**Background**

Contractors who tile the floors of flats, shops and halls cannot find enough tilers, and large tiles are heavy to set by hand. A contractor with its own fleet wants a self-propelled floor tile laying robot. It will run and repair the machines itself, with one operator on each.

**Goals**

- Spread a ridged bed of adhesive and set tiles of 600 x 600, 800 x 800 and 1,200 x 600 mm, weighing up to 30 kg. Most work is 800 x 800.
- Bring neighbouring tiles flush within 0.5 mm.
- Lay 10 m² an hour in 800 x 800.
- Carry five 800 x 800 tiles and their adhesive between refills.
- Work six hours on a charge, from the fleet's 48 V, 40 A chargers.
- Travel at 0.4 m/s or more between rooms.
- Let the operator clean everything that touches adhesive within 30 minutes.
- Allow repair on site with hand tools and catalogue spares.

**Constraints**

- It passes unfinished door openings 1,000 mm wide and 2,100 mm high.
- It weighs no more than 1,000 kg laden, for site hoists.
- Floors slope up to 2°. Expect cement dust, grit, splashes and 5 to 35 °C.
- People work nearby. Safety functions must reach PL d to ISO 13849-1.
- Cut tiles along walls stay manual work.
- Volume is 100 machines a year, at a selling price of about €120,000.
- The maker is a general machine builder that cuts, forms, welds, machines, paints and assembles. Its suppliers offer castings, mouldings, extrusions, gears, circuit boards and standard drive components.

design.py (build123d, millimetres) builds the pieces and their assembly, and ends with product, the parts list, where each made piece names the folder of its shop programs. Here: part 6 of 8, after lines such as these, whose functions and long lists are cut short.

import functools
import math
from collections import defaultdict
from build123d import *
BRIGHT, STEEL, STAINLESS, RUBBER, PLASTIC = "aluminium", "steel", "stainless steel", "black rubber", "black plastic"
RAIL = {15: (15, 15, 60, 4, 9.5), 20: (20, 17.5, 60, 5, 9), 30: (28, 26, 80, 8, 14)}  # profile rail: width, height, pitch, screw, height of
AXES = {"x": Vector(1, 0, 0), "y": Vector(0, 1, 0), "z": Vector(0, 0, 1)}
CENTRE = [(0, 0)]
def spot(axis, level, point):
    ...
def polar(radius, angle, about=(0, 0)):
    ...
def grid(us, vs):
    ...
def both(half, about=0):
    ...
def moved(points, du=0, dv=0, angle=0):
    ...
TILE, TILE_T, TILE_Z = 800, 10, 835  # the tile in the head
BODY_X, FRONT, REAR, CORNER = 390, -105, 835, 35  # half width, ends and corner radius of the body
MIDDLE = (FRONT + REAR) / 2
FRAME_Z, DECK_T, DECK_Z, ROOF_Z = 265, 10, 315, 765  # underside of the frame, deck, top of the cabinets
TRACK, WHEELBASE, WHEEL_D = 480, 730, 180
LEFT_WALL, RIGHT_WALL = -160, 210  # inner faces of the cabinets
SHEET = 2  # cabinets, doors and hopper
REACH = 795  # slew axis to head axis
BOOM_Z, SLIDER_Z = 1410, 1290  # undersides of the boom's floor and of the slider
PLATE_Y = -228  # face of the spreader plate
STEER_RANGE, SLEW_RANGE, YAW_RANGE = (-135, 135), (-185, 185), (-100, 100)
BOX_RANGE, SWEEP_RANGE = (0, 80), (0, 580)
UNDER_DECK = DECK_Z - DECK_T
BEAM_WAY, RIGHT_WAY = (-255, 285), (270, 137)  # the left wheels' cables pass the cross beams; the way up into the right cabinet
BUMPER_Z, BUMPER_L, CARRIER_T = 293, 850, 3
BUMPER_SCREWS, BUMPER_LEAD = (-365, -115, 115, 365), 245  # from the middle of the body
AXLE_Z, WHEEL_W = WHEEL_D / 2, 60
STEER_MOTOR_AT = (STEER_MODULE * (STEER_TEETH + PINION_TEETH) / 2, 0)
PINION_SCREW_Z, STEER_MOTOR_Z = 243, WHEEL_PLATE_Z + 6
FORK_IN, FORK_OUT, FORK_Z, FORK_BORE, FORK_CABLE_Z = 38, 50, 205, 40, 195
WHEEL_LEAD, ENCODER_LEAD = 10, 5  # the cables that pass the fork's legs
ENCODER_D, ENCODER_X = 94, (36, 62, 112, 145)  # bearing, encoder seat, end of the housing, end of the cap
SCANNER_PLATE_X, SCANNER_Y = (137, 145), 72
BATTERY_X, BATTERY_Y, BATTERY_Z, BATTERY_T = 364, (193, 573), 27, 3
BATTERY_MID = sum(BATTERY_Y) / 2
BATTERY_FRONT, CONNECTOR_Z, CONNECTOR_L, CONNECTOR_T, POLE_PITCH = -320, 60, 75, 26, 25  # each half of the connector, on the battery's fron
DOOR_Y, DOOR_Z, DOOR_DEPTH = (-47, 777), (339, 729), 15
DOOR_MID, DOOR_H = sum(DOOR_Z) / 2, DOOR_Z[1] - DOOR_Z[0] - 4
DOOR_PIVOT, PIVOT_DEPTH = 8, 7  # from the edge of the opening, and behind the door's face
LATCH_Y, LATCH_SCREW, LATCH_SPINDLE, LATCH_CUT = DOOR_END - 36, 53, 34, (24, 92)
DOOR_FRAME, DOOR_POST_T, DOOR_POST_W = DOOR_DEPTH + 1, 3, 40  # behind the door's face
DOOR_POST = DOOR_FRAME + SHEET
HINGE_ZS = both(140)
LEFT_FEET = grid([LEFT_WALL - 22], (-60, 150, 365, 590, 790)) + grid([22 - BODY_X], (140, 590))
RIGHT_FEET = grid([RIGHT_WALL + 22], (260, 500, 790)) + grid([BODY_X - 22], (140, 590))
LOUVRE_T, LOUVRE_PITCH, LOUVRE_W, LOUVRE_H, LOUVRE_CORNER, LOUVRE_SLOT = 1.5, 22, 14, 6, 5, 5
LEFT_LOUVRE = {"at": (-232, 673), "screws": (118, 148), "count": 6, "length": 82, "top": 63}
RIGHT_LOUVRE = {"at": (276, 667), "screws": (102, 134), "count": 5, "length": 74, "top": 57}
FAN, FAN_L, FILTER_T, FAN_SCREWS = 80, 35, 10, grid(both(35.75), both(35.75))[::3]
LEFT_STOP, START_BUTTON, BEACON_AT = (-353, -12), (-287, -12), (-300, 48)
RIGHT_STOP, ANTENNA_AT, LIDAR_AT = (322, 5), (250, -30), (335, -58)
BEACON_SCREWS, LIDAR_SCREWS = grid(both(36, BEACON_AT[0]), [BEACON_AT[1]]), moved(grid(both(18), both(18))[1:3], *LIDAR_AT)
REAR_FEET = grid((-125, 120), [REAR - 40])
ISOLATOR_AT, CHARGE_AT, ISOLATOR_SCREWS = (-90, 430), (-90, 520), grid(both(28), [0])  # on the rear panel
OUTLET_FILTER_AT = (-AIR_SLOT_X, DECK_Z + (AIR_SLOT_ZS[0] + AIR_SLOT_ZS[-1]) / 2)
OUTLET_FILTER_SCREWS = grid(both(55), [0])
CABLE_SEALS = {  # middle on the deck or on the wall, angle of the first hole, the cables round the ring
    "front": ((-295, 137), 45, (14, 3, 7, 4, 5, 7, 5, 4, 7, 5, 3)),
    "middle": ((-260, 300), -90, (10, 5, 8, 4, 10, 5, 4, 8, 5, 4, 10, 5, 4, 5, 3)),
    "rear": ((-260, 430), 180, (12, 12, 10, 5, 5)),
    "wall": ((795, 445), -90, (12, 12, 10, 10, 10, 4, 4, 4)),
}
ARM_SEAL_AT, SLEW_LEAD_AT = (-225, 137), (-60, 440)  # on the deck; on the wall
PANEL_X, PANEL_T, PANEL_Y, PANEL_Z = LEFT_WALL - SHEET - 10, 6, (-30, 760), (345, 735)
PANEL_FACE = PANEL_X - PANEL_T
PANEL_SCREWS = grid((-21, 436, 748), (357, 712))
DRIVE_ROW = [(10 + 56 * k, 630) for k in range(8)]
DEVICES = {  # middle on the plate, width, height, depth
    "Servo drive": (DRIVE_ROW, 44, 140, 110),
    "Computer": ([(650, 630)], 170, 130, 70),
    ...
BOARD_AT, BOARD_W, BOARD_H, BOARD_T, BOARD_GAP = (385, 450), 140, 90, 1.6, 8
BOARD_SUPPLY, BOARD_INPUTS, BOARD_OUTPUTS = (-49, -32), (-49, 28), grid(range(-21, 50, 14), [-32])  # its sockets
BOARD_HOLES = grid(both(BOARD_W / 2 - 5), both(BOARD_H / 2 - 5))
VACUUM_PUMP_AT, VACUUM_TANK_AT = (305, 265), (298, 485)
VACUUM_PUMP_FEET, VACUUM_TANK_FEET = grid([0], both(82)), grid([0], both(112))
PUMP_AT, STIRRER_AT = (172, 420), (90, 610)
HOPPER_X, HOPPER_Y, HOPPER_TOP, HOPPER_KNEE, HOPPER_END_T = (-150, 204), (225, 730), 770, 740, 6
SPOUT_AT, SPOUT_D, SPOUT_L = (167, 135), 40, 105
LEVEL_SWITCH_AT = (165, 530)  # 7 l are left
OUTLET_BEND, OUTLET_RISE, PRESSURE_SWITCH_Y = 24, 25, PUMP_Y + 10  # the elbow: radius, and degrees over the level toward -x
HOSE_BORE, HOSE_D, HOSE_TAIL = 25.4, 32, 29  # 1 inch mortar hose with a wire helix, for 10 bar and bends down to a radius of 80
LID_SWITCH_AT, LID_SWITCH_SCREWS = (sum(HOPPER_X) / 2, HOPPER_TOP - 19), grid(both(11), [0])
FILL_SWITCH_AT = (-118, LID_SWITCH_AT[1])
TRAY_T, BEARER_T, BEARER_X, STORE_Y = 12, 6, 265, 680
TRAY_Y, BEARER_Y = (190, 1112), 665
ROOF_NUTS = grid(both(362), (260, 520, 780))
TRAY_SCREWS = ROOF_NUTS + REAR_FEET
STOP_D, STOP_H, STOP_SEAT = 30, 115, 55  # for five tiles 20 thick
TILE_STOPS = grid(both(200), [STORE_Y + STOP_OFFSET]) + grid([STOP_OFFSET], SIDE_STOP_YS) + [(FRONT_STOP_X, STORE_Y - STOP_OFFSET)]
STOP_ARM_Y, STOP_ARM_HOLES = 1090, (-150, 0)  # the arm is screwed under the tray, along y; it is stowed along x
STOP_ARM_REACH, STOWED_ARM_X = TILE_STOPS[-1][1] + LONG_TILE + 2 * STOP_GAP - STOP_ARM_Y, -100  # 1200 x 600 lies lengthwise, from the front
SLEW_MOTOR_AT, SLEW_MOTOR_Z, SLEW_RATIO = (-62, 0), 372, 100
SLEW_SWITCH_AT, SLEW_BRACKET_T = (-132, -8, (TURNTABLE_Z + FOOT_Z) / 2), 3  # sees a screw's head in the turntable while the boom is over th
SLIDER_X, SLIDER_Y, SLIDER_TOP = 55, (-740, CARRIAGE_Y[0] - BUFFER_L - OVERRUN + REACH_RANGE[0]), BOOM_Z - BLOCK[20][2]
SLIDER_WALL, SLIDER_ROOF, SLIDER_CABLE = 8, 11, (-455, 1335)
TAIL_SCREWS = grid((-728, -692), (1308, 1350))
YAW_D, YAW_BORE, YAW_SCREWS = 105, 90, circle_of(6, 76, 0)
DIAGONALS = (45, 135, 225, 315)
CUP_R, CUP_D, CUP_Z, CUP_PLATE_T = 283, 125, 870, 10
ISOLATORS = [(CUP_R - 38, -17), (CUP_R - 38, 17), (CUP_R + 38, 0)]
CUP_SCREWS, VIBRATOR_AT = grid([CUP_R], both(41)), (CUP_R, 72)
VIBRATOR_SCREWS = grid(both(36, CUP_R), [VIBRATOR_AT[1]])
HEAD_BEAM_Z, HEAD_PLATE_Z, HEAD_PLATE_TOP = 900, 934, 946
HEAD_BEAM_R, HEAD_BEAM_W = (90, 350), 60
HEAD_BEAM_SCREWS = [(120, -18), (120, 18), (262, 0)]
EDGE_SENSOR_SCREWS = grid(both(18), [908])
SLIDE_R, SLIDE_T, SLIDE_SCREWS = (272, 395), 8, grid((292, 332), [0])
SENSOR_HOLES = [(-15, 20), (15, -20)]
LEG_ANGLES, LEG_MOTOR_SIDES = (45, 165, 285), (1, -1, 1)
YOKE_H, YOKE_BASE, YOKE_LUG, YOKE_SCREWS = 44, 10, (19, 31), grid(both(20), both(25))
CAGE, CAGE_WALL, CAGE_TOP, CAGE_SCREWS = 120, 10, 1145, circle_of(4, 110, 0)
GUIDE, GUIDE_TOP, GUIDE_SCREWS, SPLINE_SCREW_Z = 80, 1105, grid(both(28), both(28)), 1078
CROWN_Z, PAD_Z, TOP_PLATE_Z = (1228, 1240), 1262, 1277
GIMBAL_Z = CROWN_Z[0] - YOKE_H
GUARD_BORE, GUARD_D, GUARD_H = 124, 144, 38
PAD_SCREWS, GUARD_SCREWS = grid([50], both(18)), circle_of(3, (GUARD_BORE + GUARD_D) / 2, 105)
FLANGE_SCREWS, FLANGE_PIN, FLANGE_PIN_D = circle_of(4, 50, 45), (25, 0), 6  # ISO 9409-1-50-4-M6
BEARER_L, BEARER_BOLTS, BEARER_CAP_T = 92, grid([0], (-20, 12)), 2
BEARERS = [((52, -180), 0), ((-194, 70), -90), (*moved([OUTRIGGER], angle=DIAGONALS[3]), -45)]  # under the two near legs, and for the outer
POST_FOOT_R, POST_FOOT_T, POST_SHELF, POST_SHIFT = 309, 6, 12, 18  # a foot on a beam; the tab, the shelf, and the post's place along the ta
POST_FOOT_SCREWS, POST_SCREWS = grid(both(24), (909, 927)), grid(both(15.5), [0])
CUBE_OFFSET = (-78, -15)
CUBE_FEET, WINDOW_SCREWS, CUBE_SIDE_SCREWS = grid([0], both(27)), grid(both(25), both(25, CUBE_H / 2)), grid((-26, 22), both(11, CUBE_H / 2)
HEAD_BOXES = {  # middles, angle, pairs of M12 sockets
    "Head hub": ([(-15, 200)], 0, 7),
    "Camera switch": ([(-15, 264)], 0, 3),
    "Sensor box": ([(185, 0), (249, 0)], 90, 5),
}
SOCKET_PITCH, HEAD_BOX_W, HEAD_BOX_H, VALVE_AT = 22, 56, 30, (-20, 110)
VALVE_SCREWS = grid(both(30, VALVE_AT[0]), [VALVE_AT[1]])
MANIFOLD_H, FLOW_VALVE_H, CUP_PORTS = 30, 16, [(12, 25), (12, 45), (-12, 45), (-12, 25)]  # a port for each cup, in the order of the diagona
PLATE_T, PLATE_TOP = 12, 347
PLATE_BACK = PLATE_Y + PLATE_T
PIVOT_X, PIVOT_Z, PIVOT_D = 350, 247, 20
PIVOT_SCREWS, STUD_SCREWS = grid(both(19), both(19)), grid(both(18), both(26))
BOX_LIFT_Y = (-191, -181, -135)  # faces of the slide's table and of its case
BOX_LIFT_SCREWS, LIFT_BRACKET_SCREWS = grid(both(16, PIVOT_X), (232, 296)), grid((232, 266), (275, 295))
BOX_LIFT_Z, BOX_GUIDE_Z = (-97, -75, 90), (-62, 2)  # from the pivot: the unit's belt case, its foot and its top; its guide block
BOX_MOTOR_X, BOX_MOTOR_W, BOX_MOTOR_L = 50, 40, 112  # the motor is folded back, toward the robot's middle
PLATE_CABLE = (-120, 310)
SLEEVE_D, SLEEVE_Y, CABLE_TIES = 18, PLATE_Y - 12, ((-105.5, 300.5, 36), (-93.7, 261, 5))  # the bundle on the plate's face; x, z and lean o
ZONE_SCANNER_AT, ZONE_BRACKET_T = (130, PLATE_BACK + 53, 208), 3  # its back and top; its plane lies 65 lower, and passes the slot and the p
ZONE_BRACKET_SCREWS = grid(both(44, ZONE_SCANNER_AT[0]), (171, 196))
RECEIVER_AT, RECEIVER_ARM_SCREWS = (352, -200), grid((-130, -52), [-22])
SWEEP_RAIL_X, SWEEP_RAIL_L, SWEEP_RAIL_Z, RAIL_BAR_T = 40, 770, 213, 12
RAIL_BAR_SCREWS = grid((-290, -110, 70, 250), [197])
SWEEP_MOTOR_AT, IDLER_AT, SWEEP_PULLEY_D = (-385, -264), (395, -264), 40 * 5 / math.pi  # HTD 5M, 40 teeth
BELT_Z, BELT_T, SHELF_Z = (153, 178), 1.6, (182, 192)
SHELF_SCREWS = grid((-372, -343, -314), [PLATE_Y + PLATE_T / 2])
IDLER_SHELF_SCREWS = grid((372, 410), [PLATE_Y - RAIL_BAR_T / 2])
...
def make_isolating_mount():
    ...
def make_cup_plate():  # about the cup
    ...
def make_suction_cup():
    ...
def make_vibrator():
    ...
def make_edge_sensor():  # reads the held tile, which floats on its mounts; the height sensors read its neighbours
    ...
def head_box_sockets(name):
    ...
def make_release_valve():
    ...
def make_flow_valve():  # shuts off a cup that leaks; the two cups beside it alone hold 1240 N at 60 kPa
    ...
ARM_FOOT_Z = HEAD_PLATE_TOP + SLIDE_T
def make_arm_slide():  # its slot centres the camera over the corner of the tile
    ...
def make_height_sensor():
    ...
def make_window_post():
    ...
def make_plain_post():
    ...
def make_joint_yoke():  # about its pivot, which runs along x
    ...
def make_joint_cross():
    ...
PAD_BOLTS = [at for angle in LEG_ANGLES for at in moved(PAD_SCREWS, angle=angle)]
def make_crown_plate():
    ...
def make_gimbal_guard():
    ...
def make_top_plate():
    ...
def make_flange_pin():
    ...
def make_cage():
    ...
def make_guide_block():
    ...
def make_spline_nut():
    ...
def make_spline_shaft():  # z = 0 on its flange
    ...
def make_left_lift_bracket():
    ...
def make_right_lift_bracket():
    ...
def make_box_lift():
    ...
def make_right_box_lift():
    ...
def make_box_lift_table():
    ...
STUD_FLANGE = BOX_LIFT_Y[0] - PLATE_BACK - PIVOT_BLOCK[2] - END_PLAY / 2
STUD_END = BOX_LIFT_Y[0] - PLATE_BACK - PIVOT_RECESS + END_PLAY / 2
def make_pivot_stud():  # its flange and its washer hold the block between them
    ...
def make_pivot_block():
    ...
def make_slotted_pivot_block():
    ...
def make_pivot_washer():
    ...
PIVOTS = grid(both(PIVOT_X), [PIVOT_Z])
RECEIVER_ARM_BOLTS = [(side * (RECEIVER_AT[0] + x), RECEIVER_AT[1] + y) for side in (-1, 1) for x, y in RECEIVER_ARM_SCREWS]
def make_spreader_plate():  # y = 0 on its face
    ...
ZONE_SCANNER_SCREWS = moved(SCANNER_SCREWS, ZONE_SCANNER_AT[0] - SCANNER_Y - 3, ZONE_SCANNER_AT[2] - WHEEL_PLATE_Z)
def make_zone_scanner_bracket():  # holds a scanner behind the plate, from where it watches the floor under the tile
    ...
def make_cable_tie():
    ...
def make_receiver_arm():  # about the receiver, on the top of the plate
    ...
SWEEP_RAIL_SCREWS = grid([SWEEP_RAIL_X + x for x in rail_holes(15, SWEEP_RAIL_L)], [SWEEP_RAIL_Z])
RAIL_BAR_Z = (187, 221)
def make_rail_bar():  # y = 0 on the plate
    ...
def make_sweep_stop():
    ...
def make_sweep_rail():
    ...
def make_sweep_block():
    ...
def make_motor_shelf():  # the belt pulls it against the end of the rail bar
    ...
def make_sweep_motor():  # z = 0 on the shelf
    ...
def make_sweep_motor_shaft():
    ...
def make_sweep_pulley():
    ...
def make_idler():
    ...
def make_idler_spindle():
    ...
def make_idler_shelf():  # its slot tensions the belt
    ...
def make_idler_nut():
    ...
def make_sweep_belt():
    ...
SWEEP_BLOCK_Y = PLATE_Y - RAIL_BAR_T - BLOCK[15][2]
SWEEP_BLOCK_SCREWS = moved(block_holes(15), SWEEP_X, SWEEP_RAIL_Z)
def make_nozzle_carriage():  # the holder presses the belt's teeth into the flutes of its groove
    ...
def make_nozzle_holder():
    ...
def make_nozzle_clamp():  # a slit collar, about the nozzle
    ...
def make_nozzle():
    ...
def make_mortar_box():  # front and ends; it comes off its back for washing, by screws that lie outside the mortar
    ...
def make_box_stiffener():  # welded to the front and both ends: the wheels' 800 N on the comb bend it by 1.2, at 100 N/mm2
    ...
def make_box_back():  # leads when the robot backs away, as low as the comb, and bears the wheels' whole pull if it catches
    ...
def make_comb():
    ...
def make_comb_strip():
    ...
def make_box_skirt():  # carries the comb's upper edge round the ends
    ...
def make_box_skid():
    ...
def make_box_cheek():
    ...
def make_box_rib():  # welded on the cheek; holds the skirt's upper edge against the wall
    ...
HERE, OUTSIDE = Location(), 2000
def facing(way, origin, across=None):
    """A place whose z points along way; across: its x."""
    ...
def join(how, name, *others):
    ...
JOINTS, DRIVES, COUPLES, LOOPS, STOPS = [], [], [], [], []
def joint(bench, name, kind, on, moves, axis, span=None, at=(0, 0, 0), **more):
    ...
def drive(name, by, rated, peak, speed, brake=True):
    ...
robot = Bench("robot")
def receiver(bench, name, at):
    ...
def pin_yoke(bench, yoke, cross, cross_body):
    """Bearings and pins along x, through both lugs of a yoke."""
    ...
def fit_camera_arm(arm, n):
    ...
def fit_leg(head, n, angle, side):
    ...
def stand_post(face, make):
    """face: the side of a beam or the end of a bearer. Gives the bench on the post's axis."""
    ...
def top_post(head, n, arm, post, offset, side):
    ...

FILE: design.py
def fit_head():
    head = robot.aside("head", Pos(0, -REACH, 0), "head")
    head.put(make_frame_plate, Pos(0, 0, HEAD_PLATE_Z))
    head.put(make_guide_block, Pos(0, 0, HEAD_PLATE_TOP))
    head.screws("M6x25", "-z", HEAD_PLATE_Z, GUIDE_SCREWS)
    head.put(make_cage, Pos(0, 0, HEAD_PLATE_TOP))
    head.screws("M5x20", "-z", HEAD_PLATE_Z, CAGE_SCREWS)
    bearers = [head.on(Pos(*middle) * Rot(0, 0, angle)) for middle, angle in BEARERS]
    for bearer in bearers:
        bearer.put(make_leg_bearer, Pos(0, 0, HEAD_BEAM_Z), "-z")
        bearer.screws("M6x35", "-z", HEAD_BEAM_Z + 9, BEARER_BOLTS)
    front, left, outrigger = [bearer.on(Pos(0, -BEARER_L / 2)) for bearer in bearers]
    left.put(make_bearer_cap, Pos(0, 0, HEAD_BEAM_Z), "-y")
    left.screws("M4x10", "-y", -BEARER_CAP_T, POST_FOOT_SCREWS)
    for name, (places, angle, _) in HEAD_BOXES.items():
        head.step([head.copy(name, Pos(*at, HEAD_PLATE_TOP) * Rot(0, 0, angle)) for at in places], "+z")
        head.screws("M4x12", "+z", HEAD_PLATE_TOP + 4, [hole for at in places for hole in head_box_screws(name, at, angle)])
    head.put(make_release_valve, Pos(*VALVE_AT, HEAD_PLATE_TOP))
    head.screws("M4x12", "+z", HEAD_PLATE_TOP + 4, VALVE_SCREWS)
    for at in moved(CUP_PORTS, *VALVE_AT):
        head.put(make_flow_valve, Pos(*at, HEAD_PLATE_TOP + MANIFOLD_H))
    arms, cups = [head.on(Rot(0, 0, angle)) for angle in DIAGONALS], []
    for arm in arms:
        arm.put(make_head_beam, Pos(0, 0, HEAD_BEAM_Z), "-z")
        arm.screws("M6x25", "+z", HEAD_PLATE_TOP, HEAD_BEAM_SCREWS)
        arm.put(make_arm_slide, Pos(0, 0, HEAD_PLATE_TOP))
        arm.screws("M6x35", "+z", ARM_FOOT_Z, SLIDE_SCREWS)
    far_post, rear_post = [stand_post(arm.on(Pos(POST_FOOT_R, -HEAD_BEAM_W / 2)), make) for arm, make in zip(arms, (make_plain_post, make_window_post))]
    for arm in arms:
        for at in ISOLATORS:
            arm.put(make_isolating_mount, Pos(*at, CUP_Z + CUP_PLATE_T), "-z")
        arm.put(make_cup_plate, Pos(CUP_R, 0, CUP_Z), "-z")
        arm.sunk("M6x16", "-z", CUP_Z, ISOLATORS, lock=True)
        cups.append(arm.put(make_suction_cup, Pos(CUP_R, 0, TILE_Z + TILE_T), "-z"))
        arm.screws("M5x20", "+z", CUP_Z + CUP_PLATE_T, CUP_SCREWS, lock=True)
        arm.put(make_vibrator, Pos(*VIBRATOR_AT, CUP_Z + CUP_PLATE_T))
        arm.screws("M5x16", "+z", CUP_Z + CUP_PLATE_T + 6, VIBRATOR_SCREWS, lock=True)
        arm.put(make_edge_sensor, Pos(HEAD_BEAM_R[1], 0, HEAD_BEAM_Z), "+x")
        arm.screws("M4x25", "+x", HEAD_BEAM_R[1] + 16, EDGE_SENSOR_SCREWS)

    gimbal = head.aside("gimbal", Pos(0, 0, GIMBAL_Z), "crown")
    gimbal.put(make_crown_plate, Pos(0, 0, YOKE_H))
    upper = gimbal.put(make_joint_yoke, Rot(180, 0, 0), "-z")
    gimbal.screws("M5x20", "-z", YOKE_H - YOKE_BASE, YOKE_SCREWS)
    cross = gimbal.put(make_joint_cross, come="-z", body="gimbal cross")
    pin_yoke(gimbal, upper, cross, "gimbal cross")
    guide = gimbal.aside("spline", Rot(0, 0, 90), "spline shaft")
    guide.unit(Pos(0, 0, -YOKE_H), "+z", make_spline_shaft, make_spline_nut, "head", Pos(0, 0, GUIDE_TOP - GIMBAL_Z + YOKE_H))
    lower = guide.put(make_joint_yoke)
    guide.screws("M5x20", "+z", YOKE_BASE - YOKE_H, YOKE_SCREWS)
    gimbal.take(guide, "-z")
    pin_yoke(gimbal.on(Rot(0, 0, 90), "spline shaft"), lower, cross, "gimbal cross")
    gimbal.put(make_gimbal_guard, Pos(0, 0, YOKE_H - GUARD_H), "-z")
    gimbal.screws("M4x20", "+z", CROWN_Z[1] - GIMBAL_Z, GUARD_SCREWS)
    head.take(gimbal, "+z")
    for come, side in (("-x", -1), ("+x", 1)):
        head.screws("M6x20", come, side * GUIDE / 2, [(0, SPLINE_SCREW_Z)], "Set screw")
    joint(gimbal, "head pitch", "hinge", "crown", "gimbal cross", "+x")
    joint(gimbal, "head roll", "hinge", "gimbal cross", "spline shaft", "+y")
    joint(head, "head drop", "slide", "spline shaft", "head", "-z", (-10, 55), (0, 0, GUIDE_TOP))
    for n, (angle, side) in enumerate(zip(LEG_ANGLES, LEG_MOTOR_SIDES), 1):
        fit_leg(head, n, angle, side)

    wrist = head.aside("yaw actuator", body="slider")
    actuator = wrist.unit(Pos(0, 0, SLIDER_Z), "+z", make_yaw_actuator, make_yaw_flange, "crown")
    crown = wrist.on(body="crown")
    crown.put(make_flange_pin, Pos(*FLANGE_PIN, TOP_PLATE_Z - 9), "-z", press=[actuator[1]])
    crown.put(make_top_plate, Pos(0, 0, PAD_Z), "-z")
    crown.screws("M6x20", "-z", PAD_Z + 6, FLANGE_SCREWS)
    head.take(wrist, "+z")
    head.on(body="crown").screws("M6x50", "+z", TOP_PLATE_Z, PAD_BOLTS)
    head.put(make_yaw_housing, Pos(0, 0, SLIDER_Z), body="slider")
    head.on(body="slider").screws("M5x16", "+z", SLIDER_TOP - SLIDER_ROOF + 5, YAW_SCREWS)
    joint(head, "yaw", "hinge", "slider", "crown", "+z", YAW_RANGE, (0, 0, SLIDER_Z))
    drive("yaw", actuator, 34, 74, 60)

    for n, arm in enumerate(arms, 1):
        fit_camera_arm(arm, n)
    top_post(head, 1, arms[3], stand_post(outrigger, make_window_post), (0, 0), (-55, 0))
    top_post(head, 2, arms[1], rear_post, CUBE_OFFSET, (-20, -50))
    top_post(head, 3, arms[3], stand_post(front, make_plain_post), (0, 0), (45, 0))
    top_post(head, 4, arms[0], far_post, (0, 0), (-20, -50))  # the other three stand in a line; this one, 340 off it, gives the plane
    robot.take(head, "-y")
    robot.on(body="slider").screws("M8x20", "-x", -SLIDER_X, TAIL_SCREWS)
    robot.on(body="slider").screws("M8x20", "+x", SLIDER_X, TAIL_SCREWS)
    return cups


def clinch_nuts(bench, sheet, in_foot, in_roof=()):
    bench.nuts(6, sheet, "+z", DECK_Z + SHEET, in_foot)
    bench.nuts(6, sheet, "-z", ROOF_Z - SHEET, in_roof)


def panel_part(bench, make, at):
    """A 22 mm fitting with its nut."""
    fitting = bench.on(at)
    fitting.put(make)
    fitting.put(make_panel_nut, Pos(0, 0, -SHEET), [(0, 0, -50)])


def fit_vent(cabinet, make, louvre):
    x, z = louvre["at"]
    fan = cabinet.aside(f"fan of the {cabinet.name}", Pos(x, FRONT + SHEET, z))
    fan.put(make_fan)
    fan.put(make_fan_guard, Pos(0, FAN_L, 0), "+y")
    fan.buttons("M3x6", "+y", FAN_L + 1.6, FAN_SCREWS)
    cabinet.take(fan, [(0, 40, 0), (math.copysign(20, x), 0, 0), (0, 0, -450)])
    cabinet.sunk("M3x10", "-y", FRONT, moved(FAN_SCREWS, x, z))
    cabinet.put(make_filter_mat, Pos(x, FRONT, z), "-y")
    cabinet.put(make, facing("-y", (x, FRONT, z)), "-y")
    cabinet.buttons("M4x6", "-y", FRONT - LOUVRE_T, moved(louvre_screws(louvre), x, z))


def hang_doors(flank, skin, numbers):
    """flank: a cabinet, turned to face as the left one does."""
    x = PIVOT_DEPTH - BODY_X
    pivots = dict(zip(numbers, (flank.on(Pos(x, DOOR_Y[0] + DOOR_PIVOT, DOOR_MID)), flank.on(Pos(x, DOOR_Y[1] - DOOR_PIVOT, DOOR_MID) * Rot(180, 0, 0)))))
    for n, pivot in pivots.items():
        door = pivot.put(make_cabinet_door, come="-x", body=f"door {n}")
        for z in HINGE_ZS:
            fixed, leaf = pivot.unit(Pos(0, 0, z), "+x", make_door_hinge, make_door_hinge_leaf, f"door {n}")
            join("weld", fixed, skin)
            join("weld", leaf, door)
    frame = flank.put(make_door_frame, Pos(DOOR_POST - BODY_X, MIDDLE, DOOR_MID), "+x", weld=[skin])
    return pivots, flank.put(make_door_post, Pos(DOOR_POST - BODY_X, MIDDLE, DECK_Z), "+x", weld=[skin, frame])


def fit_latches(pivots, post):
    for (n, pivot), make, upright, axis in zip(pivots.items(), (make_right_latch, make_left_latch), (HERE, Rot(180, 0, 0)), ("-x", "+x")):
        door, turning = f"door {n}", f"latch {n}"
        pivot.put(make_door_seal, come="wound", body=door, glue=[f"Cabinet door-{n}"])  # laid round the open door
        lock = pivot.on(Pos(-PIVOT_DEPTH, LATCH_Y, 0) * upright * Pos(0, 0, LATCH_SPINDLE), door)
        lock.unit(HERE, "-x", make, make_latch_handle, turning)
        lock.buttons("M4x6", "+x", SHEET, grid([0], both(LATCH_SCREW, -LATCH_SPINDLE)), far=60)
        cam = lock.put(make_latch_cam, Pos(DOOR_POST + DOOR_POST_T, 0, 0) * upright, [(20, 0, 0), (0, 0, 60)], turning)
        lock.on(body=turning).buttons("M5x10", "+x", DOOR_POST + DOOR_POST_T + 3, CENTRE, far=60)
        joint(lock, turning, "hinge", door, turning, axis, (0, 90), holds_by=[cam, post])
        joint(pivot, door, "hinge", "chassis", door, "+z", (0, 90), after={turning: 90})


def fit_left_cabinet():
    cabinet = robot.aside("left cabinet")
    skin = cabinet.put(make_left_shell, Pos(0, 0, DECK_Z))
    clinch_nuts(cabinet, skin, LEFT_FEET[-2:])
    cabinet.nuts(4, skin, "+y", FRONT + SHEET, moved(louvre_screws(LEFT_LOUVRE), *LEFT_LOUVRE["at"]))
    pivots, post = hang_doors(cabinet, skin, (1, 2))
    wall = cabinet.aside("left wall")
    roof = wall.put(make_left_roof, Pos(0, 0, DECK_Z), weld=[skin, post])
    clinch_nuts(wall, roof, LEFT_FEET[:-2], ROOF_NUTS[:3])
    for at in PANEL_SCREWS:
        wall.put(make_plate_standoff, facing("-x", (LEFT_WALL, *at)), "+x", press=[roof])
    cabinet.take(wall, "+x")
    cabinet.put(make_wall_cable_seal, facing("-x", (LEFT_WALL, *CABLE_SEALS["wall"][0])), "+x", far=20, press=[roof])
    cabinet.bush(make_wall_grommet, roof, "+x", LEFT_WALL, SLEW_LEAD_AT)
    x, z = OUTLET_FILTER_AT
    cabinet.put(make_outlet_filter, Pos(x, REAR - SHEET, z), [(0, -20, 0), (0, 0, -450)])
    cabinet.buttons("M4x10", "+y", REAR, moved(OUTLET_FILTER_SCREWS, x, z))
    fit_latches(pivots, post)
    fit_vent(cabinet, make_left_louvre_panel, LEFT_LOUVRE)
    panel_part(cabinet, make_stop_button, Pos(*LEFT_STOP, ROOF_Z))
    panel_part(cabinet, make_start_button, Pos(*START_BUTTON, ROOF_Z))
    cabinet.put(make_beacon, Pos(*BEACON_AT, ROOF_Z))
    cabinet.buttons("M4x10", "-z", ROOF_Z - SHEET, BEACON_SCREWS)

    panel = cabinet.aside("electrical plate")
    plate = panel.put(make_electrical_plate, Pos(PANEL_X, 0, 0))
    for at in moved(BOARD_HOLES, *BOARD_AT):
        panel.put(make_board_standoff, facing("-x", (PANEL_X, *at)), "+x", press=[plate])
    board = panel.on(facing("-x", (PANEL_FACE - BOARD_GAP, *BOARD_AT), "-y"))
    board.put(make_output_board)
    board.buttons("M3x6", "+z", BOARD_T, BOARD_HOLES)
    for name, (places, *_) in DEVICES.items():
        panel.step([panel.copy(name, Pos(PANEL_FACE, *at)) for at in places], "-x")
        panel.buttons("M4x10", "-x", PANEL_FACE - 3, [hole for at in places for hole in device_screws(name, at)])
    cabinet.take(panel, [(-26, 0, 0), (0, 0, -450)])
    cabinet.buttons("M5x16", "-x", PANEL_FACE, PANEL_SCREWS, far=140)
    robot.take(cabinet, "+z")
    robot.screws("M6x20", "-z", UNDER_DECK, LEFT_FEET, far=60)
    robot.put(make_foot_seal, Pos(0, 0, DECK_Z), "poured", glue=[skin, "Deck-1"])


def fit_right_cabinet():
    for make, at, feet in ((make_vacuum_pump, VACUUM_PUMP_AT, VACUUM_PUMP_FEET), (make_vacuum_tank, VACUUM_TANK_AT, VACUUM_TANK_FEET)):
        robot.put(make, Pos(*at, DECK_Z))
        robot.screws("M6x12", "+z", DECK_Z + 5, moved(feet, *at))
    cabinet = robot.aside("right cabinet")
    skin = cabinet.put(make_right_shell, Pos(0, 0, DECK_Z))
    clinch_nuts(cabinet, skin, RIGHT_FEET[-2:])
    cabinet.nuts(4, skin, "+y", FRONT + SHEET, moved(louvre_screws(RIGHT_LOUVRE), *RIGHT_LOUVRE["at"]))
    flank = cabinet.on(Pos(0, 2 * MIDDLE, 0) * Rot(0, 0, 180))
    pivots, post = hang_doors(flank, skin, (3, 4))  # to the vacuum pump, the fan and the steering motors
    wall = cabinet.aside("right wall")
    clinch_nuts(wall, wall.put(make_right_roof, Pos(0, 0, DECK_Z), weld=[skin, post]), RIGHT_FEET[:-2], ROOF_NUTS[3:])
    cabinet.take(wall, "-x")
    fit_latches(pivots, post)
    fit_vent(cabinet, make_right_louvre_panel, RIGHT_LOUVRE)
    panel_part(cabinet, make_stop_button, Pos(*RIGHT_STOP, ROOF_Z))
    panel_part(cabinet, make_antenna, Pos(*ANTENNA_AT, ROOF_Z))
    cabinet.put(make_mapping_lidar, Pos(*LIDAR_AT, ROOF_Z))
    cabinet.buttons("M4x10", "-z", ROOF_Z - SHEET, LIDAR_SCREWS)
    robot.take(cabinet, "+z")
    robot.screws("M6x20", "-z", UNDER_DECK, RIGHT_FEET, far=60)
    back = robot.aside("rear panel")
    clinch_nuts(back, back.put(make_rear_panel, Pos(0, REAR, DECK_Z)), REAR_FEET, REAR_FEET)
    back.put(make_isolator, facing("+y", spot("y", REAR, ISOLATOR_AT)), "-y")
    back.buttons("M5x8", "+y", REAR, moved(ISOLATOR_SCREWS, *ISOLATOR_AT))
    panel_part(back, make_charge_socket, facing("+y", spot("y", REAR, CHARGE_AT)))
    robot.take(back, "+y")
    robot.screws("M6x20", "-z", UNDER_DECK, REAR_FEET, far=60)


def fit_tile_store():
    top = ROOF_Z + TRAY_T
    tray = robot.put(make_tile_tray, Pos(0, 0, ROOF_Z))
    robot.sunk("M6x20", "+z", top, TRAY_SCREWS)
    bearers = [robot.put(make_tile_bearer, Pos(x, BEARER_Y, top), glue=[tray]) for x in both(BEARER_X)]
    robot.put(make_stop_arm, Pos(STOWED_ARM_X, STOP_ARM_Y, ROOF_Z), "-z")
    robot.screws("M6x20", "-z", ROOF_Z - TRAY_T, [(STOWED_ARM_X + x, STOP_ARM_Y) for x in STOP_ARM_HOLES])
    for at in TILE_STOPS:
        robot.put(make_tile_stop, Pos(*at, top))
    robot.screws("M6x65", "+z", top + STOP_SEAT, TILE_STOPS, far=STOP_H + 20)
    robot.put(make_hopper_lid, Pos(0, HOPPER_Y[0], HOPPER_TOP), rests=["Hopper-1"])
    robot.put(make_fill_lid, Pos(0, 0, HOPPER_TOP), [(0, 0, 100), (0, 150, 0)], rests=["Hopper-1", "Fill chute-1"])
    first = robot.put(make_tile, Pos(0, STORE_Y, top + BEARER_T), rests=bearers)
    robot.put(make_tile, Pos(0, STORE_Y, top + BEARER_T + TILE_T), rests=[first])

def fit_spreader():
    for name, side, bracket, case, block in (("left", -1, make_left_lift_bracket, make_box_lift, make_pivot_block), ("right", 1, make_right_lift_bracket, make_right_box_lift, make_slotted_pivot_block)):
        table, x = f"{name} table", side * PIVOT_X
        lift = robot.aside(f"{name} box lift")
        lift.put(bracket, Pos(0, FRONT, 0))
        slide = lift.unit(Pos(x, BOX_LIFT_Y[2], PIVOT_Z), "-y", case, make_box_lift_table, table)
        lift.screws("M6x30", "+y", FRONT - 11, [(side * u, v) for u, v in BOX_LIFT_SCREWS])
        stud = lift.on(facing("-y", (x, BOX_LIFT_Y[0], PIVOT_Z)), table)
        stud.put(make_pivot_stud)
        stud.sunk("M5x16", "+z", STUD_FLANGE, STUD_SCREWS)
        lift.put(block, Pos(x, PLATE_BACK, PIVOT_Z), "-y", "spreader")
        stud.put(make_pivot_washer, Pos(0, 0, STUD_END))
        stud.sunk("M8x20", "+z", STUD_END + 5, CENTRE, lock=True)
        robot.take(lift, "-y")
        robot.screws("M8x40", "-y", BOX_LIFT_Y[2] + 9, [(side * u, v) for u, v in LIFT_BRACKET_SCREWS])
        joint(robot, f"{name} box lift", "slide", "chassis", table, "+z", BOX_RANGE, (x, BOX_LIFT_Y[1], PIVOT_Z))
        drive(f"{name} box lift", slide, 1000, 2000, 20)
    joint(robot, "box roll", "hinge", "left table", "spreader", "+y", at=(-PIVOT_X, PLATE_BACK + 11, PIVOT_Z))
    LOOPS.append({"between": ["spreader", "right table"], "type": "slot", "at": (PIVOT_X, PLATE_BACK + 11, PIVOT_Z), "axis": (0, 1, 0), "along": (1, 0, 0)})

    spreader = robot.on(body="spreader")
    board = spreader.aside("spreader plate")
    plate = board.put(make_spreader_plate, Pos(0, PLATE_Y, 0))
    lookout = board.aside("zone scanner")
    lookout.put(make_zone_scanner_bracket)
    lookout.put(make_safety_scanner, Pos(*ZONE_SCANNER_AT) * Rot(0, 0, 90), "-y")
    lookout.screws("M3x10", "+y", ZONE_SCANNER_AT[1] + ZONE_BRACKET_T, ZONE_SCANNER_SCREWS)
    board.take(lookout, "+y")
    board.screws("M4x12", "+y", PLATE_BACK + ZONE_BRACKET_T, ZONE_BRACKET_SCREWS, lock=True)
    spreader.take(board, "-y")
    spreader.bush(make_medium_bush, plate, "-y", PLATE_Y, PLATE_CABLE)
    for x, z, lean in CABLE_TIES:
        spreader.put(make_cable_tie, Pos(x, SLEEVE_Y, z) * Rot(0, -lean, 0), "tied")
    spreader.sunk("M6x25", "-y", PLATE_Y, [hole for at in PIVOTS for hole in moved(PIVOT_SCREWS, *at)])
    spreader.put(make_rail_bar, Pos(0, PLATE_Y, 0), "-y")
    spreader.sunk("M5x20", "-y", PLATE_Y - RAIL_BAR_T, RAIL_BAR_SCREWS)
    seat = PLATE_Y - RAIL_BAR_T
    spreader.put(make_sweep_rail, facing("-y", (SWEEP_RAIL_X, seat, SWEEP_RAIL_Z)), "-y")
    spreader.screws("M4x20", "-y", seat - RAIL[15][4], SWEEP_RAIL_SCREWS)
    carriage = robot.on(body="nozzle carriage")
    block = carriage.put(make_sweep_block, facing("-y", (SWEEP_X, seat, SWEEP_RAIL_Z)), "+x")
    stop = spreader.put(make_sweep_stop, Pos(SWEEP_STOP_X, seat, SWEEP_STOP_Z), "-y")
    spreader.screws("M4x25", "-y", seat - 15, moved(SWEEP_STOP_SCREWS, SWEEP_STOP_X, SWEEP_STOP_Z))
    STOPS.append({"joint": "sweep", "at": SWEEP_RANGE[1], "between": [block, stop]})
    runner = carriage.put(make_nozzle_carriage, Pos(SWEEP_X, 0, 0), "-y")
    carriage.screws("M4x20", "-y", SWEEP_BLOCK_Y - SWEEP_SEAT, SWEEP_BLOCK_SCREWS)
    spreader.put(make_motor_shelf, Pos(0, 0, SHELF_Z[0]), "-z")
    spreader.screws("M6x20", "-z", SHELF_Z[0], SHELF_SCREWS)
    motor = spreader.unit(Pos(*SWEEP_MOTOR_AT, SHELF_Z[1]), [(0, 0, 43), (0, -150, 0)], make_sweep_motor, make_sweep_motor_shaft, "sweep pulley", Rot(180, 0, 0))
    spreader.sunk("M5x20", "-z", SHELF_Z[0], servo_holes(60, SWEEP_MOTOR_AT))
    wheel = spreader.put(make_sweep_pulley, Pos(*SWEEP_MOTOR_AT, BELT_Z[0] - 2), "-z", "sweep pulley")
    spreader.on(body="sweep pulley").screws("M5x20", "-x", SWEEP_MOTOR_AT[0] - 27, [(SWEEP_MOTOR_AT[1], sum(BELT_Z) / 2)], "Set screw")
    spreader.put(make_idler_shelf, Pos(0, 0, RAIL_BAR_Z[0] - 6), "-z")
    spreader.sunk("M5x16", "-z", RAIL_BAR_Z[0] - 6, IDLER_SHELF_SCREWS)
    _, idler = spreader.unit(Pos(*IDLER_AT, BELT_Z[0] - 2), "-z", make_idler_spindle, make_idler, "idler")
    spreader.put(make_idler_nut, Pos(*IDLER_AT, RAIL_BAR_Z[0]), [(0, 0, 15), (0, -60, 0)])
    band = spreader.put(make_sweep_belt, Pos(*SWEEP_MOTOR_AT, BELT_Z[0]), "wound")
    spreader.put(make_box_back, Pos(0, PLATE_Y, 0), "-y")
    spreader.buttons("M6x20", "-y", PLATE_Y - BOX_BACK_T, BOX_SCREWS)
    carriage.put(make_nozzle_holder, Pos(0, SWEEP_FACE, 0), "-y")
    face = SWEEP_FACE - HOLDER_T
    carriage.sunk("M5x20", "-y", face, HOLDER_SCREWS)
    carriage.put(make_height_sensor, facing("-y", (BED_SENSOR_AT[0], face - 10, BED_SENSOR_AT[1])), "-y")
    carriage.buttons("M4x30", "-y", face - 20, moved(SENSOR_HOLES, *BED_SENSOR_AT))
    nozzle = carriage.on(Pos(*NOZZLE_AT, NOZZLE_Z))
    collar = nozzle.put(make_nozzle_clamp, come="-y")
    carriage.screws("M6x20", "-y", face - 10, NOZZLE_SCREWS)
    outlet = nozzle.put(make_nozzle, clamp=[collar])
    nozzle.put(make_hose_ferrule, Pos(0, 0, 45 - HOSE_TAIL), crimp=[outlet])  # crimped on the bench, with the hose
    nozzle.screws("M5x35", "-x", -18, [PINCH_SCREW])
    for side in (-1, 1):
        at = Pos(side * RECEIVER_AT[0], RECEIVER_AT[1], PLATE_TOP)
        arm = spreader.aside(f"receiver arm {side:+}", at)
        arm.put(make_receiver_arm, Rot(0, 0, 90 - 90 * side))
        receiver(arm, f"spreader receiver {side:+}", Pos(0, 0, 5))
        arm.sunk("M4x12", "-z", 0, CUBE_FEET)
        spreader.take(arm, "+z")
    spreader.screws("M5x20", "+z", PLATE_TOP + 9, RECEIVER_ARM_BOLTS)
    joint(robot, "sweep", "slide", "spreader", "nozzle carriage", "+x", SWEEP_RANGE, (SWEEP_X, seat, SWEEP_RAIL_Z))
    joint(robot, "sweep pulley", "hinge", "spreader", "sweep pulley", "+z", at=(*SWEEP_MOTOR_AT, BELT_Z[0]))
    joint(robot, "idler", "hinge", "spreader", "idler", "+z", at=(*IDLER_AT, BELT_Z[0]))
    COUPLES.append({"follows": "sweep pulley", "drive": "sweep", "ratio": 360 / (math.pi * SWEEP_PULLEY_D), "between": [wheel, runner], "belt": band})
    COUPLES.append({"follows": "idler", "drive": "sweep pulley", "between": [idler, wheel], "belt": band})
    drive("sweep", motor, 290, 850, 300, brake=False)

    box = spreader.aside("mortar box")
    walls = box.put(make_mortar_box, Pos(0, PLATE_Y, 0))
    box.put(make_box_stiffener, Pos(0, PLATE_Y, STIFFENER_Z), weld=[walls])
    box.nuts(4, walls, "+y", BOX_FRONT + SHEET, COMB_SCREWS)
    for come, x in zip(("+x", "-x"), both(BOX_X - SHEET)):
        box.nuts(4, walls, come, x, SKID_SCREWS[:1] + CHEEK_SCREWS[:1])
    box.put(make_comb, Pos(0, BOX_FRONT, 0), "-y")
    box.put(make_comb_strip, Pos(0, BOX_FRONT - COMB_T, 0), "-y")
    box.buttons("M4x10", "-y", BOX_FRONT - COMB_T - SHEET, COMB_SCREWS)
    ends = (("-x", -1), ("+x", 1))
    for come, side in ends:
        inner, outer = [Pos(side * (BOX_X + layer * COMB_T) - COMB_T * (side < 0), 0, 0) for layer in (0, 1)]
        box.put(make_box_skirt, inner, come)
        box.put(make_box_skid, outer, come)
        box.buttons("M4x10", come, side * (BOX_X + 2 * COMB_T), SKID_SCREWS[:1])
        cheek = box.aside(f"box cheek {side:+}")
        cheek.put(make_box_rib, outer, come, weld=[cheek.put(make_box_cheek, inner)])
        box.take(cheek, come)
        box.buttons("M4x8", come, side * (BOX_X + COMB_T), CHEEK_SCREWS[:1])
    spreader.take(box, "-y")
    for come, side in ends:
        spreader.buttons("M4x16", come, side * (BOX_X + 2 * COMB_T), SKID_SCREWS[1:])
        spreader.buttons("M4x16", come, side * (BOX_X + COMB_T), CHEEK_SCREWS[1:])


# ---------------------------------------------------------------- cables, tubes and hoses

CABLES = []
LANE, LOW, UNDER = -345, 360, 272  # cables run down behind the doors, over the deck, and under it
TUBE, CONDUIT, PLUS = "#2f6fb5 plastic", "#1d1f24 plastic", "#c0281e rubber"
MAIN_LEAD, DRIVE_FEEDS = 12, (11, 11, 9, 9, 15, 9, 8, 11)  # one core of 35 mm2; two cores of 1.5 (8, 9), 4 (11) or 10 mm2 (15)
GLAND_LOAD, SOCKETS_USED = defaultdict(int), defaultdict(int)
FREE_HOLES = {name: seal_holes(name) for name in CABLE_SEALS}


def corners_of(stretches, bend):
    """stretches: a bench and corners in its frame, one after the other; a corner (x, y, z, r) has a radius of its own."""
    return [(bench.body, Vector(bench.point(*at[:3])), at[3] if len(at) > 3 else bend) for bench, *points in stretches for at in points]


def cable(d, *stretches, bend=0, finish=RUBBER):
    """Each corner is rounded; two corners share a span that is too short for both."""
    corners = corners_of(stretches, bend or 3.2 * d)
    spans = [b[1] - a[1] for a, b in zip(corners, corners[1:])]
    cuts = [0, *[r * math.tan(math.radians(before.get_angle(after)) / 2) for (*_, r), before, after in zip(corners[1:], spans, spans[1:])], 0]
    shares = [(span.length - 1) / max(a + b, span.length - 1) for span, a, b in zip(spans, cuts, cuts[1:])]
    through = [(*corners[0][:2], spans[0])]
    for k, (body, at, _) in enumerate(corners[1:-1]):
        before, after, cut = spans[k], spans[k + 1], cuts[k + 1] * min(shares[k:k + 2])
        through += [(body, at - before.normalized() * cut, before), (body, at + after.normalized() * cut, after)] if cut > 0.5 else [(body, at, after)]
    through.append((*corners[-1][:2], spans[-1]))
    CABLES.append({"d": d, "finish": finish, "through": [[body, [round(c, 1) for c in at], [round(c, 3) for c in way.normalized()]] for body, at, way in through]})


def beside(stretches, bend, u, v):
    """The way of one cable in a bundle, u (along x at the start) and v off its middle line."""
    corners, way = corners_of(stretches, bend), []
    heads = [(b[1] - a[1]).normalized() for a, b in zip(corners, corners[1:])]
    off = AXES["x"] * u + heads[0].cross(AXES["x"]) * v
    for (body, at, r), before, after in zip(corners, heads[:1] + heads, heads + heads[-1:]):
        mitre, inward = before + after, after - before * after.dot(before)
        way.append((robot.on(body=body), (*(at + off - before * (off.dot(mitre) / before.dot(mitre))), r - off.dot(inward) / max(inward.length, 1e-6))))
        off -= mitre * (2 * off.dot(mitre) / mitre.dot(mitre))
    return way


def plug(name, k=0, upper=False, pin=0):
    """From a device's plug out into the lane; pin: from -1 to 1, its place in the plug."""
    places, _, h, depth = DEVICES[name]
    y, z = places[k][0], places[k][1] + ((0.3 if upper else -0.3) + 0.07 * pin) * h
    return [(PANEL_FACE - depth - 8, y, z), (LANE, y, z)]


def terminal(n):
    """From a terminal of the output board: 0 supply, 1 inputs, 2 to 7 outputs."""
    u, v = [BOARD_SUPPLY, BOARD_INPUTS, *BOARD_OUTPUTS][n]
    y, z = BOARD_AT[0] - u, BOARD_AT[1] + v
    return [(PANEL_FACE - BOARD_GAP - BOARD_T, y, z), (LANE, y, z)]


def gland():
    """The next free place in the way up into the right cabinet."""
    GLAND_LOAD["right"] += 1
    return polar(5.5 * math.sqrt(GLAND_LOAD["right"]), 137.5 * GLAND_LOAD["right"], RIGHT_WAY)


def pierce(name, d):
    """The next free hole of this size in a cable seal."""
    hole = next(hole for hole in FREE_HOLES[name] if hole[0] == d)
    FREE_HOLES[name].remove(hole)
    return moved([hole[1]], *CABLE_SEALS[name][0])[0]


def down(seal, d, z):
    x, y = pierce(seal, d)
    return [(LANE, y, LOW + 40), (x, y, LOW - 15), (x, y, z)]


def across(d, z):
    """Under the deck into the right cabinet, up to z."""
    x, y = gland()
    return down("middle", d, UNDER) + [(SPOUT_AT[0], y + 65, UNDER), (x, y, UNDER), (x, y, z)]


def forward(d, x):
    """Under the beams toward the spreader."""
    way = down("front", d, 205)
    return way + [(x, way[-1][1], 205), (x, 40, 240)]


def sag(d, x):
    """Through the clip, and down in a loop that lets the spreader rise."""
    return forward(d, x) + [(x, -115, 240), (x, -135, 165), (x, -190, 175)]


def backward(d):
    """Through the left wall, behind the hopper."""
    y, z = pierce("wall", d)
    return [(LANE, y, 490), (-215, y, z), (-120, y, z)]


def link(d, a, b, finish=RUBBER):
    cable(d, (robot, *a, *b[::-1]), finish=finish)


def wire_supply():
    x, y, floor, slot_z = BATTERY_FRONT - CONNECTOR_T / 2 - 2, BATTERY_MID + CONNECTOR_L - 20, BATTERY_Z + BATTERY_T, FRAME_Z - 15
    for start, pole, finish in ((plug("Main fuse"), 1, PLUS), (plug("Drive fuses", pin=-1), -1, RUBBER)):  # over the battery, and down in a loop that lets the plug come off
        z, turn = floor + CONNECTOR_Z + pole * POLE_PITCH / 2, y + 100 - 8 * pole
        cable(MAIN_LEAD, (robot, *start, *down("rear", MAIN_LEAD, slot_z), (x, turn, slot_z), (x, turn, z), (x, y, z)), finish=finish)
    for start in (plug("Main fuse", upper=True), plug("Contactor", 0)):
        *way, end = backward(MAIN_LEAD)
        cable(MAIN_LEAD, (robot, *start, *way, (ISOLATOR_AT[0] - 21.5, *end[1:])), finish=PLUS)
    *way, (_, y, low) = backward(10)
    cable(10, (robot, *plug("Fuse block", upper=True), *way, (CHARGE_AT[0], y, low), (CHARGE_AT[0], y, CHARGE_AT[1] - 9.5)))
    link(MAIN_LEAD, plug("Contactor", 0, True), plug("Contactor", 1), PLUS)
    link(MAIN_LEAD, plug("Contactor", 1, True), plug("Drive fuses", pin=1), PLUS)
    link(MAIN_LEAD, plug("Contactor", 0), plug("Fuse block", upper=True), PLUS)
    link(MAIN_LEAD, plug("Drive fuses", pin=-1), plug("Fuse block"))
    link(8, plug("Fuse block", upper=True), plug("Converter", upper=True))
    link(4, plug("Contactor", 1), plug("Precharge relay"), PLUS)
    link(4, plug("Contactor", 1, True), plug("Precharge relay", upper=True), PLUS)
    for k in range(2):  # a channel for each coil, with the mirror contact read back
        link(5, plug("Safety controller", upper=True, pin=k), plug("Contactor", k, True, 1))
    link(5, plug("Safety controller", upper=True, pin=-1), plug("Precharge relay", upper=True, pin=1))  # its coil and its mirror contact
    for k, d in enumerate(DRIVE_FEEDS):
        link(d, plug("Drive fuses", upper=True), plug("Servo drive", k, True))
    last = len(DRIVE_ROW) - 1
    for name, pin in (("Controller", 1), ("Safety controller", -1), ("Branch breaker", 0.5)):  # EtherCAT, both channels of safe torque off, and 24 V for logic and brakes, from drive to drive
        link(6, plug(name, upper=True), plug("Servo drive", last, True, pin))
        for k in range(last):
            link(6, plug("Servo drive", k, True, pin), plug("Servo drive", k + 1, True, pin))
    link(6, plug("Network switch", upper=True), plug("Computer"))
    link(6, plug("Network switch", upper=True, pin=1), plug("Controller", upper=True, pin=1))
    link(6, plug("Safety controller", upper=True, pin=-1), plug("Controller", upper=True, pin=-1))
    for name in ("Computer", "Controller", "Network switch", "Safety controller"):
        link(8, plug("Branch breaker", upper=True), plug(name))
    link(10, plug("Converter"), plug("Branch breaker"))
    link(8, plug("Branch breaker", upper=True), terminal(0))
    link(5, plug("Controller"), terminal(1))


def wire_wheel_module(n, module, turning):
    x, y, _ = module.point(0, 0, 0)
    first = lambda k: plug("Servo drive", k + (x > 0))
    side, inward = turning.way("+x")[0], math.copysign(1, MIDDLE - y)

    def to_bore(d, u, z):
        """On the left under the deck and through a beam, on the right over the vacuum tank: 400 or more of free cable take the steering's twist."""
        if x > 0:
            return *across(d, z), (x + u * side, y, z), (x + u * side, y, 330)
        beam = [(BEAM_WAY[0] + u * side, y + inward * along, BEAM_WAY[1]) for along in (160, 62)]
        return *down("rear" if y else "middle", d, UNDER), *beam, (x + u * side, y, BEAM_WAY[1])

    cable(WHEEL_LEAD, (robot, *first(0), *to_bore(WHEEL_LEAD, 2, 520)), (turning, (2, 0, FORK_CABLE_Z), (115, 0, FORK_CABLE_Z), (115, 0, AXLE_Z + 53)))
    cable(ENCODER_LEAD, (robot, *plug("Safety controller"), *to_bore(ENCODER_LEAD, -6, 510)),
          (turning, (-6, 0, FORK_CABLE_Z), (-70, 0, FORK_CABLE_Z), (-126, 0, 165), (-126, 0, AXLE_Z + 19), (-ENCODER_X[1] - 36, 0, AXLE_Z + 19)))
    route = [(LANE, y + inward * 70, 535)] if x < 0 else across(8, 535)
    cable(8, (robot, *first(2), *route), (module, (STEER_MOTOR_AT[0] - 36, 0, 535), (STEER_MOTOR_AT[0] - 36, 0, STEER_MOTOR_Z + 162)))


def wire_body():
    roof = lambda at, z: [(*at, z - 20), (*at, z)]
    fan = lambda louvre: [(louvre["at"][0], FRONT + 25, louvre["at"][1] - FAN / 2 - drop) for drop in (40, 0)]
    safety = plug("Safety controller")
    cable(4, (robot, *safety, (LANE, 40, 600), *roof(LEFT_STOP, ROOF_Z - 45)))
    cable(4, (robot, *plug("Controller"), (LANE, -12, 700), *roof(START_BUTTON, ROOF_Z - 40)))
    cable(4, (robot, *terminal(7), (LANE, 48, 740), *roof(BEACON_AT, ROOF_Z)))
    cable(3, (robot, *terminal(6), (LANE, -50, 590), *fan(LEFT_LOUVRE)))
    cable(3, (robot, *terminal(6), *across(3, 550), *fan(RIGHT_LOUVRE)))
    cable(4, (robot, *safety, *across(4, 550), *roof(RIGHT_STOP, ROOF_Z - 45)))
    cable(4, (robot, *plug("Network switch"), *across(4, 550), *roof(ANTENNA_AT, ROOF_Z - 20)))
    cable(5, (robot, *plug("Network switch"), *across(5, 550), *roof(LIDAR_AT, ROOF_Z)))
    x = PUMP_AT[0] + 88
    cable(4, (robot, *safety, *across(4, 470), (x + 30, 60, 470), (x + 30, PRESSURE_SWITCH_Y, 470), (x + 30, PRESSURE_SWITCH_Y, PUMP_AT[1]), (x, PRESSURE_SWITCH_Y, PUMP_AT[1])))
    (x, y), (u, v) = VACUUM_PUMP_AT, VACUUM_TANK_AT
    cable(5, (robot, *terminal(2), *across(5, 480), (x, y + 30, 480), (x, y + 30, DECK_Z + 74)))
    cable(4, (robot, *plug("Controller"), *across(4, 500), (u, v + 50, 500), (u, v + 50, DECK_Z + 116)))
    cable(8, (robot, (x, y - 38, DECK_Z + 124), (x, y - 38, 510), (u, v - 50, 510), (u, v - 50, DECK_Z + 116)), finish=TUBE)
    y = MIDDLE - BUMPER_LEAD
    for side in (-1, 1):
        x = side * (BODY_X + CARRIER_T)
        cable(3, (robot, *safety, *down("front", 3, 248), *[(u, y - 11, 248) for u in (120, 220) if side > 0], (side * 370, y, 248), (side * 370, y, BUMPER_Z), (x, y, BUMPER_Z)))
    x = TRACK / 2 + SCANNER_PLATE_X[0] - 50
    cable(5, (robot, *safety, *forward(5, -146), (-146, -94, 240), (-x, -94, 240)))
    cable(5, (robot, *safety, *down("rear", 5, UNDER), (130, 615, UNDER), (130, 615, 238), (130, WHEELBASE + 94, 240), (x, WHEELBASE + 94, 240)))
    cable(14, (robot, *plug("Servo drive", 4), *down("front", 14, 185), (SLEW_MOTOR_AT[0], 150, 185), (SLEW_MOTOR_AT[0], 46, 165), (SLEW_MOTOR_AT[0], 46, SLEW_MOTOR_Z - 152)))
    (x, _, z), (y, low) = SLEW_SWITCH_AT, SLEW_LEAD_AT
    cable(3, (robot, *safety, (LANE, y, low), (x - 17.5, y, low), (x - 17.5, 0, z), (x - 7.5, 0, z)))
    y = HOPPER_Y[1] + HOPPER_END_T + 44
    cable(10, (robot, *plug("Servo drive", 7), *backward(10), (-135, y, STIRRER_AT[1]), (STIRRER_AT[0] - 175, y, STIRRER_AT[1])))
    cable(10, (robot, *plug("Servo drive", 7), *backward(10), (-50, y, PUMP_AT[1]), (PUMP_AT[0] - 175, y, PUMP_AT[1])))
    (x, z), y = LID_SWITCH_AT, HOPPER_Y[1] + HOPPER_END_T + 5
    cable(4, (robot, *safety, *backward(4), (-135, y, 500), (-135, y, z), (x - 18, y, z)))
    (x, z), y = FILL_SWITCH_AT, HOPPER_Y[0] - HOPPER_END_T - 5
    cable(4, (robot, *safety, *backward(4), (-105, 745, 430), (-105, y - 10, 430), (x - 32, y - 4, 600), (x - 32, y, z), (x - 18, y, z)))
    (x, z), y = LEVEL_SWITCH_AT, HOPPER_Y[1] + HOPPER_END_T + 36
    cable(4, (robot, *plug("Controller"), *backward(4), (-60, y, 480), (x - 60, y + 25, z), (x, y + 25, z), (x, y, z)))


def wire_spreader():
    spreader, carriage = robot.on(body="spreader"), robot.on(body="nozzle carriage")
    for side, x in ((-1, -130), (1, -108)):
        motor = (side * (PIVOT_X - BOX_MOTOR_X), sum(BOX_LIFT_Y[1:]) / 2)
        cable(7, (robot, *plug("Servo drive", 6), *forward(7, x), (x, -148, 240), (side * 240, -148, 320), (*motor, 320), (*motor, PIVOT_Z + BOX_LIFT_Z[1] + BOX_MOTOR_L)))
        x, y = side * RECEIVER_AT[0], RECEIVER_AT[1]
        cable(4, (robot, *plug("Controller"), *sag(4, -114 + 3 * side)), (spreader, (-114 + 60 * side, y - 6, 300), (x - 60 * side, y - 6, 326), (x, y, 326), (x, y, PLATE_TOP + 19)))
    cable(7, (robot, *plug("Servo drive", 5), *sag(7, -123)), (spreader, (-123, -185, 310), (-123, -264, 310), (SWEEP_MOTOR_AT[0] + 165, -264, 313)))
    x, y, z = ZONE_SCANNER_AT
    cable(5, (robot, *plug("Safety controller"), *sag(5, -105)), (spreader, (-60, y - 35, 228), (x, y - 35, 228), (x, y - 35, z - 3)))
    y, x = PLATE_Y - 10, BED_SENSOR_AT[0]
    loop = [(-92, y, 272), (-92, y, 228), (45, y, 228), (45, y, 263), (-20, y, 257)]
    cable(SLEEVE_D, (spreader, (-128, SLEEVE_Y, 326), (-96, SLEEVE_Y, 290), (-92, SLEEVE_Y, 240)), finish=CONDUIT)
    cable(5, (robot, *plug("Controller"), *sag(5, -116)), (spreader, (-116, -185, 310), (-116, y - 4, 310), *loop), (carriage, (-190, y - 6, 243), (-270, -290, 243), (-295, -316, 245), (x + 22, -316, 245)))
    tail = OUTLET_AT + OUTLET_WAY * HOSE_TAIL
    # The hose is 645 long and bellies forward, over the mortar box. It is tightest at the sweep's far end, with a radius of 108.
    cable(HOSE_D, (robot, tuple(tail), tuple(tail + OUTLET_WAY * 35), (38, -177, 458)),
          (carriage, (-128, -359, 447), (-234, -378, 350), (*NOZZLE_AT, NOZZLE_Z + 72), (*NOZZLE_AT, NOZZLE_Z + 45)), bend=120, finish="#8b8a84 rubber")


RING_R, RING_Z = 94, 1016  # the head's cables go round the cage


def socket(name):
    """The next free socket of the head's boxes of this name, which take turns."""
    places, angle, _ = HEAD_BOXES[name]
    SOCKETS_USED[name] += 1
    return (*[at for hole in head_box_sockets(name) for middle in places for at in moved([hole], *middle, angle)][SOCKETS_USED[name] - 1], HEAD_PLATE_TOP + HEAD_BOX_H + 10)


def over(at, z):
    return (*at[:2], z)
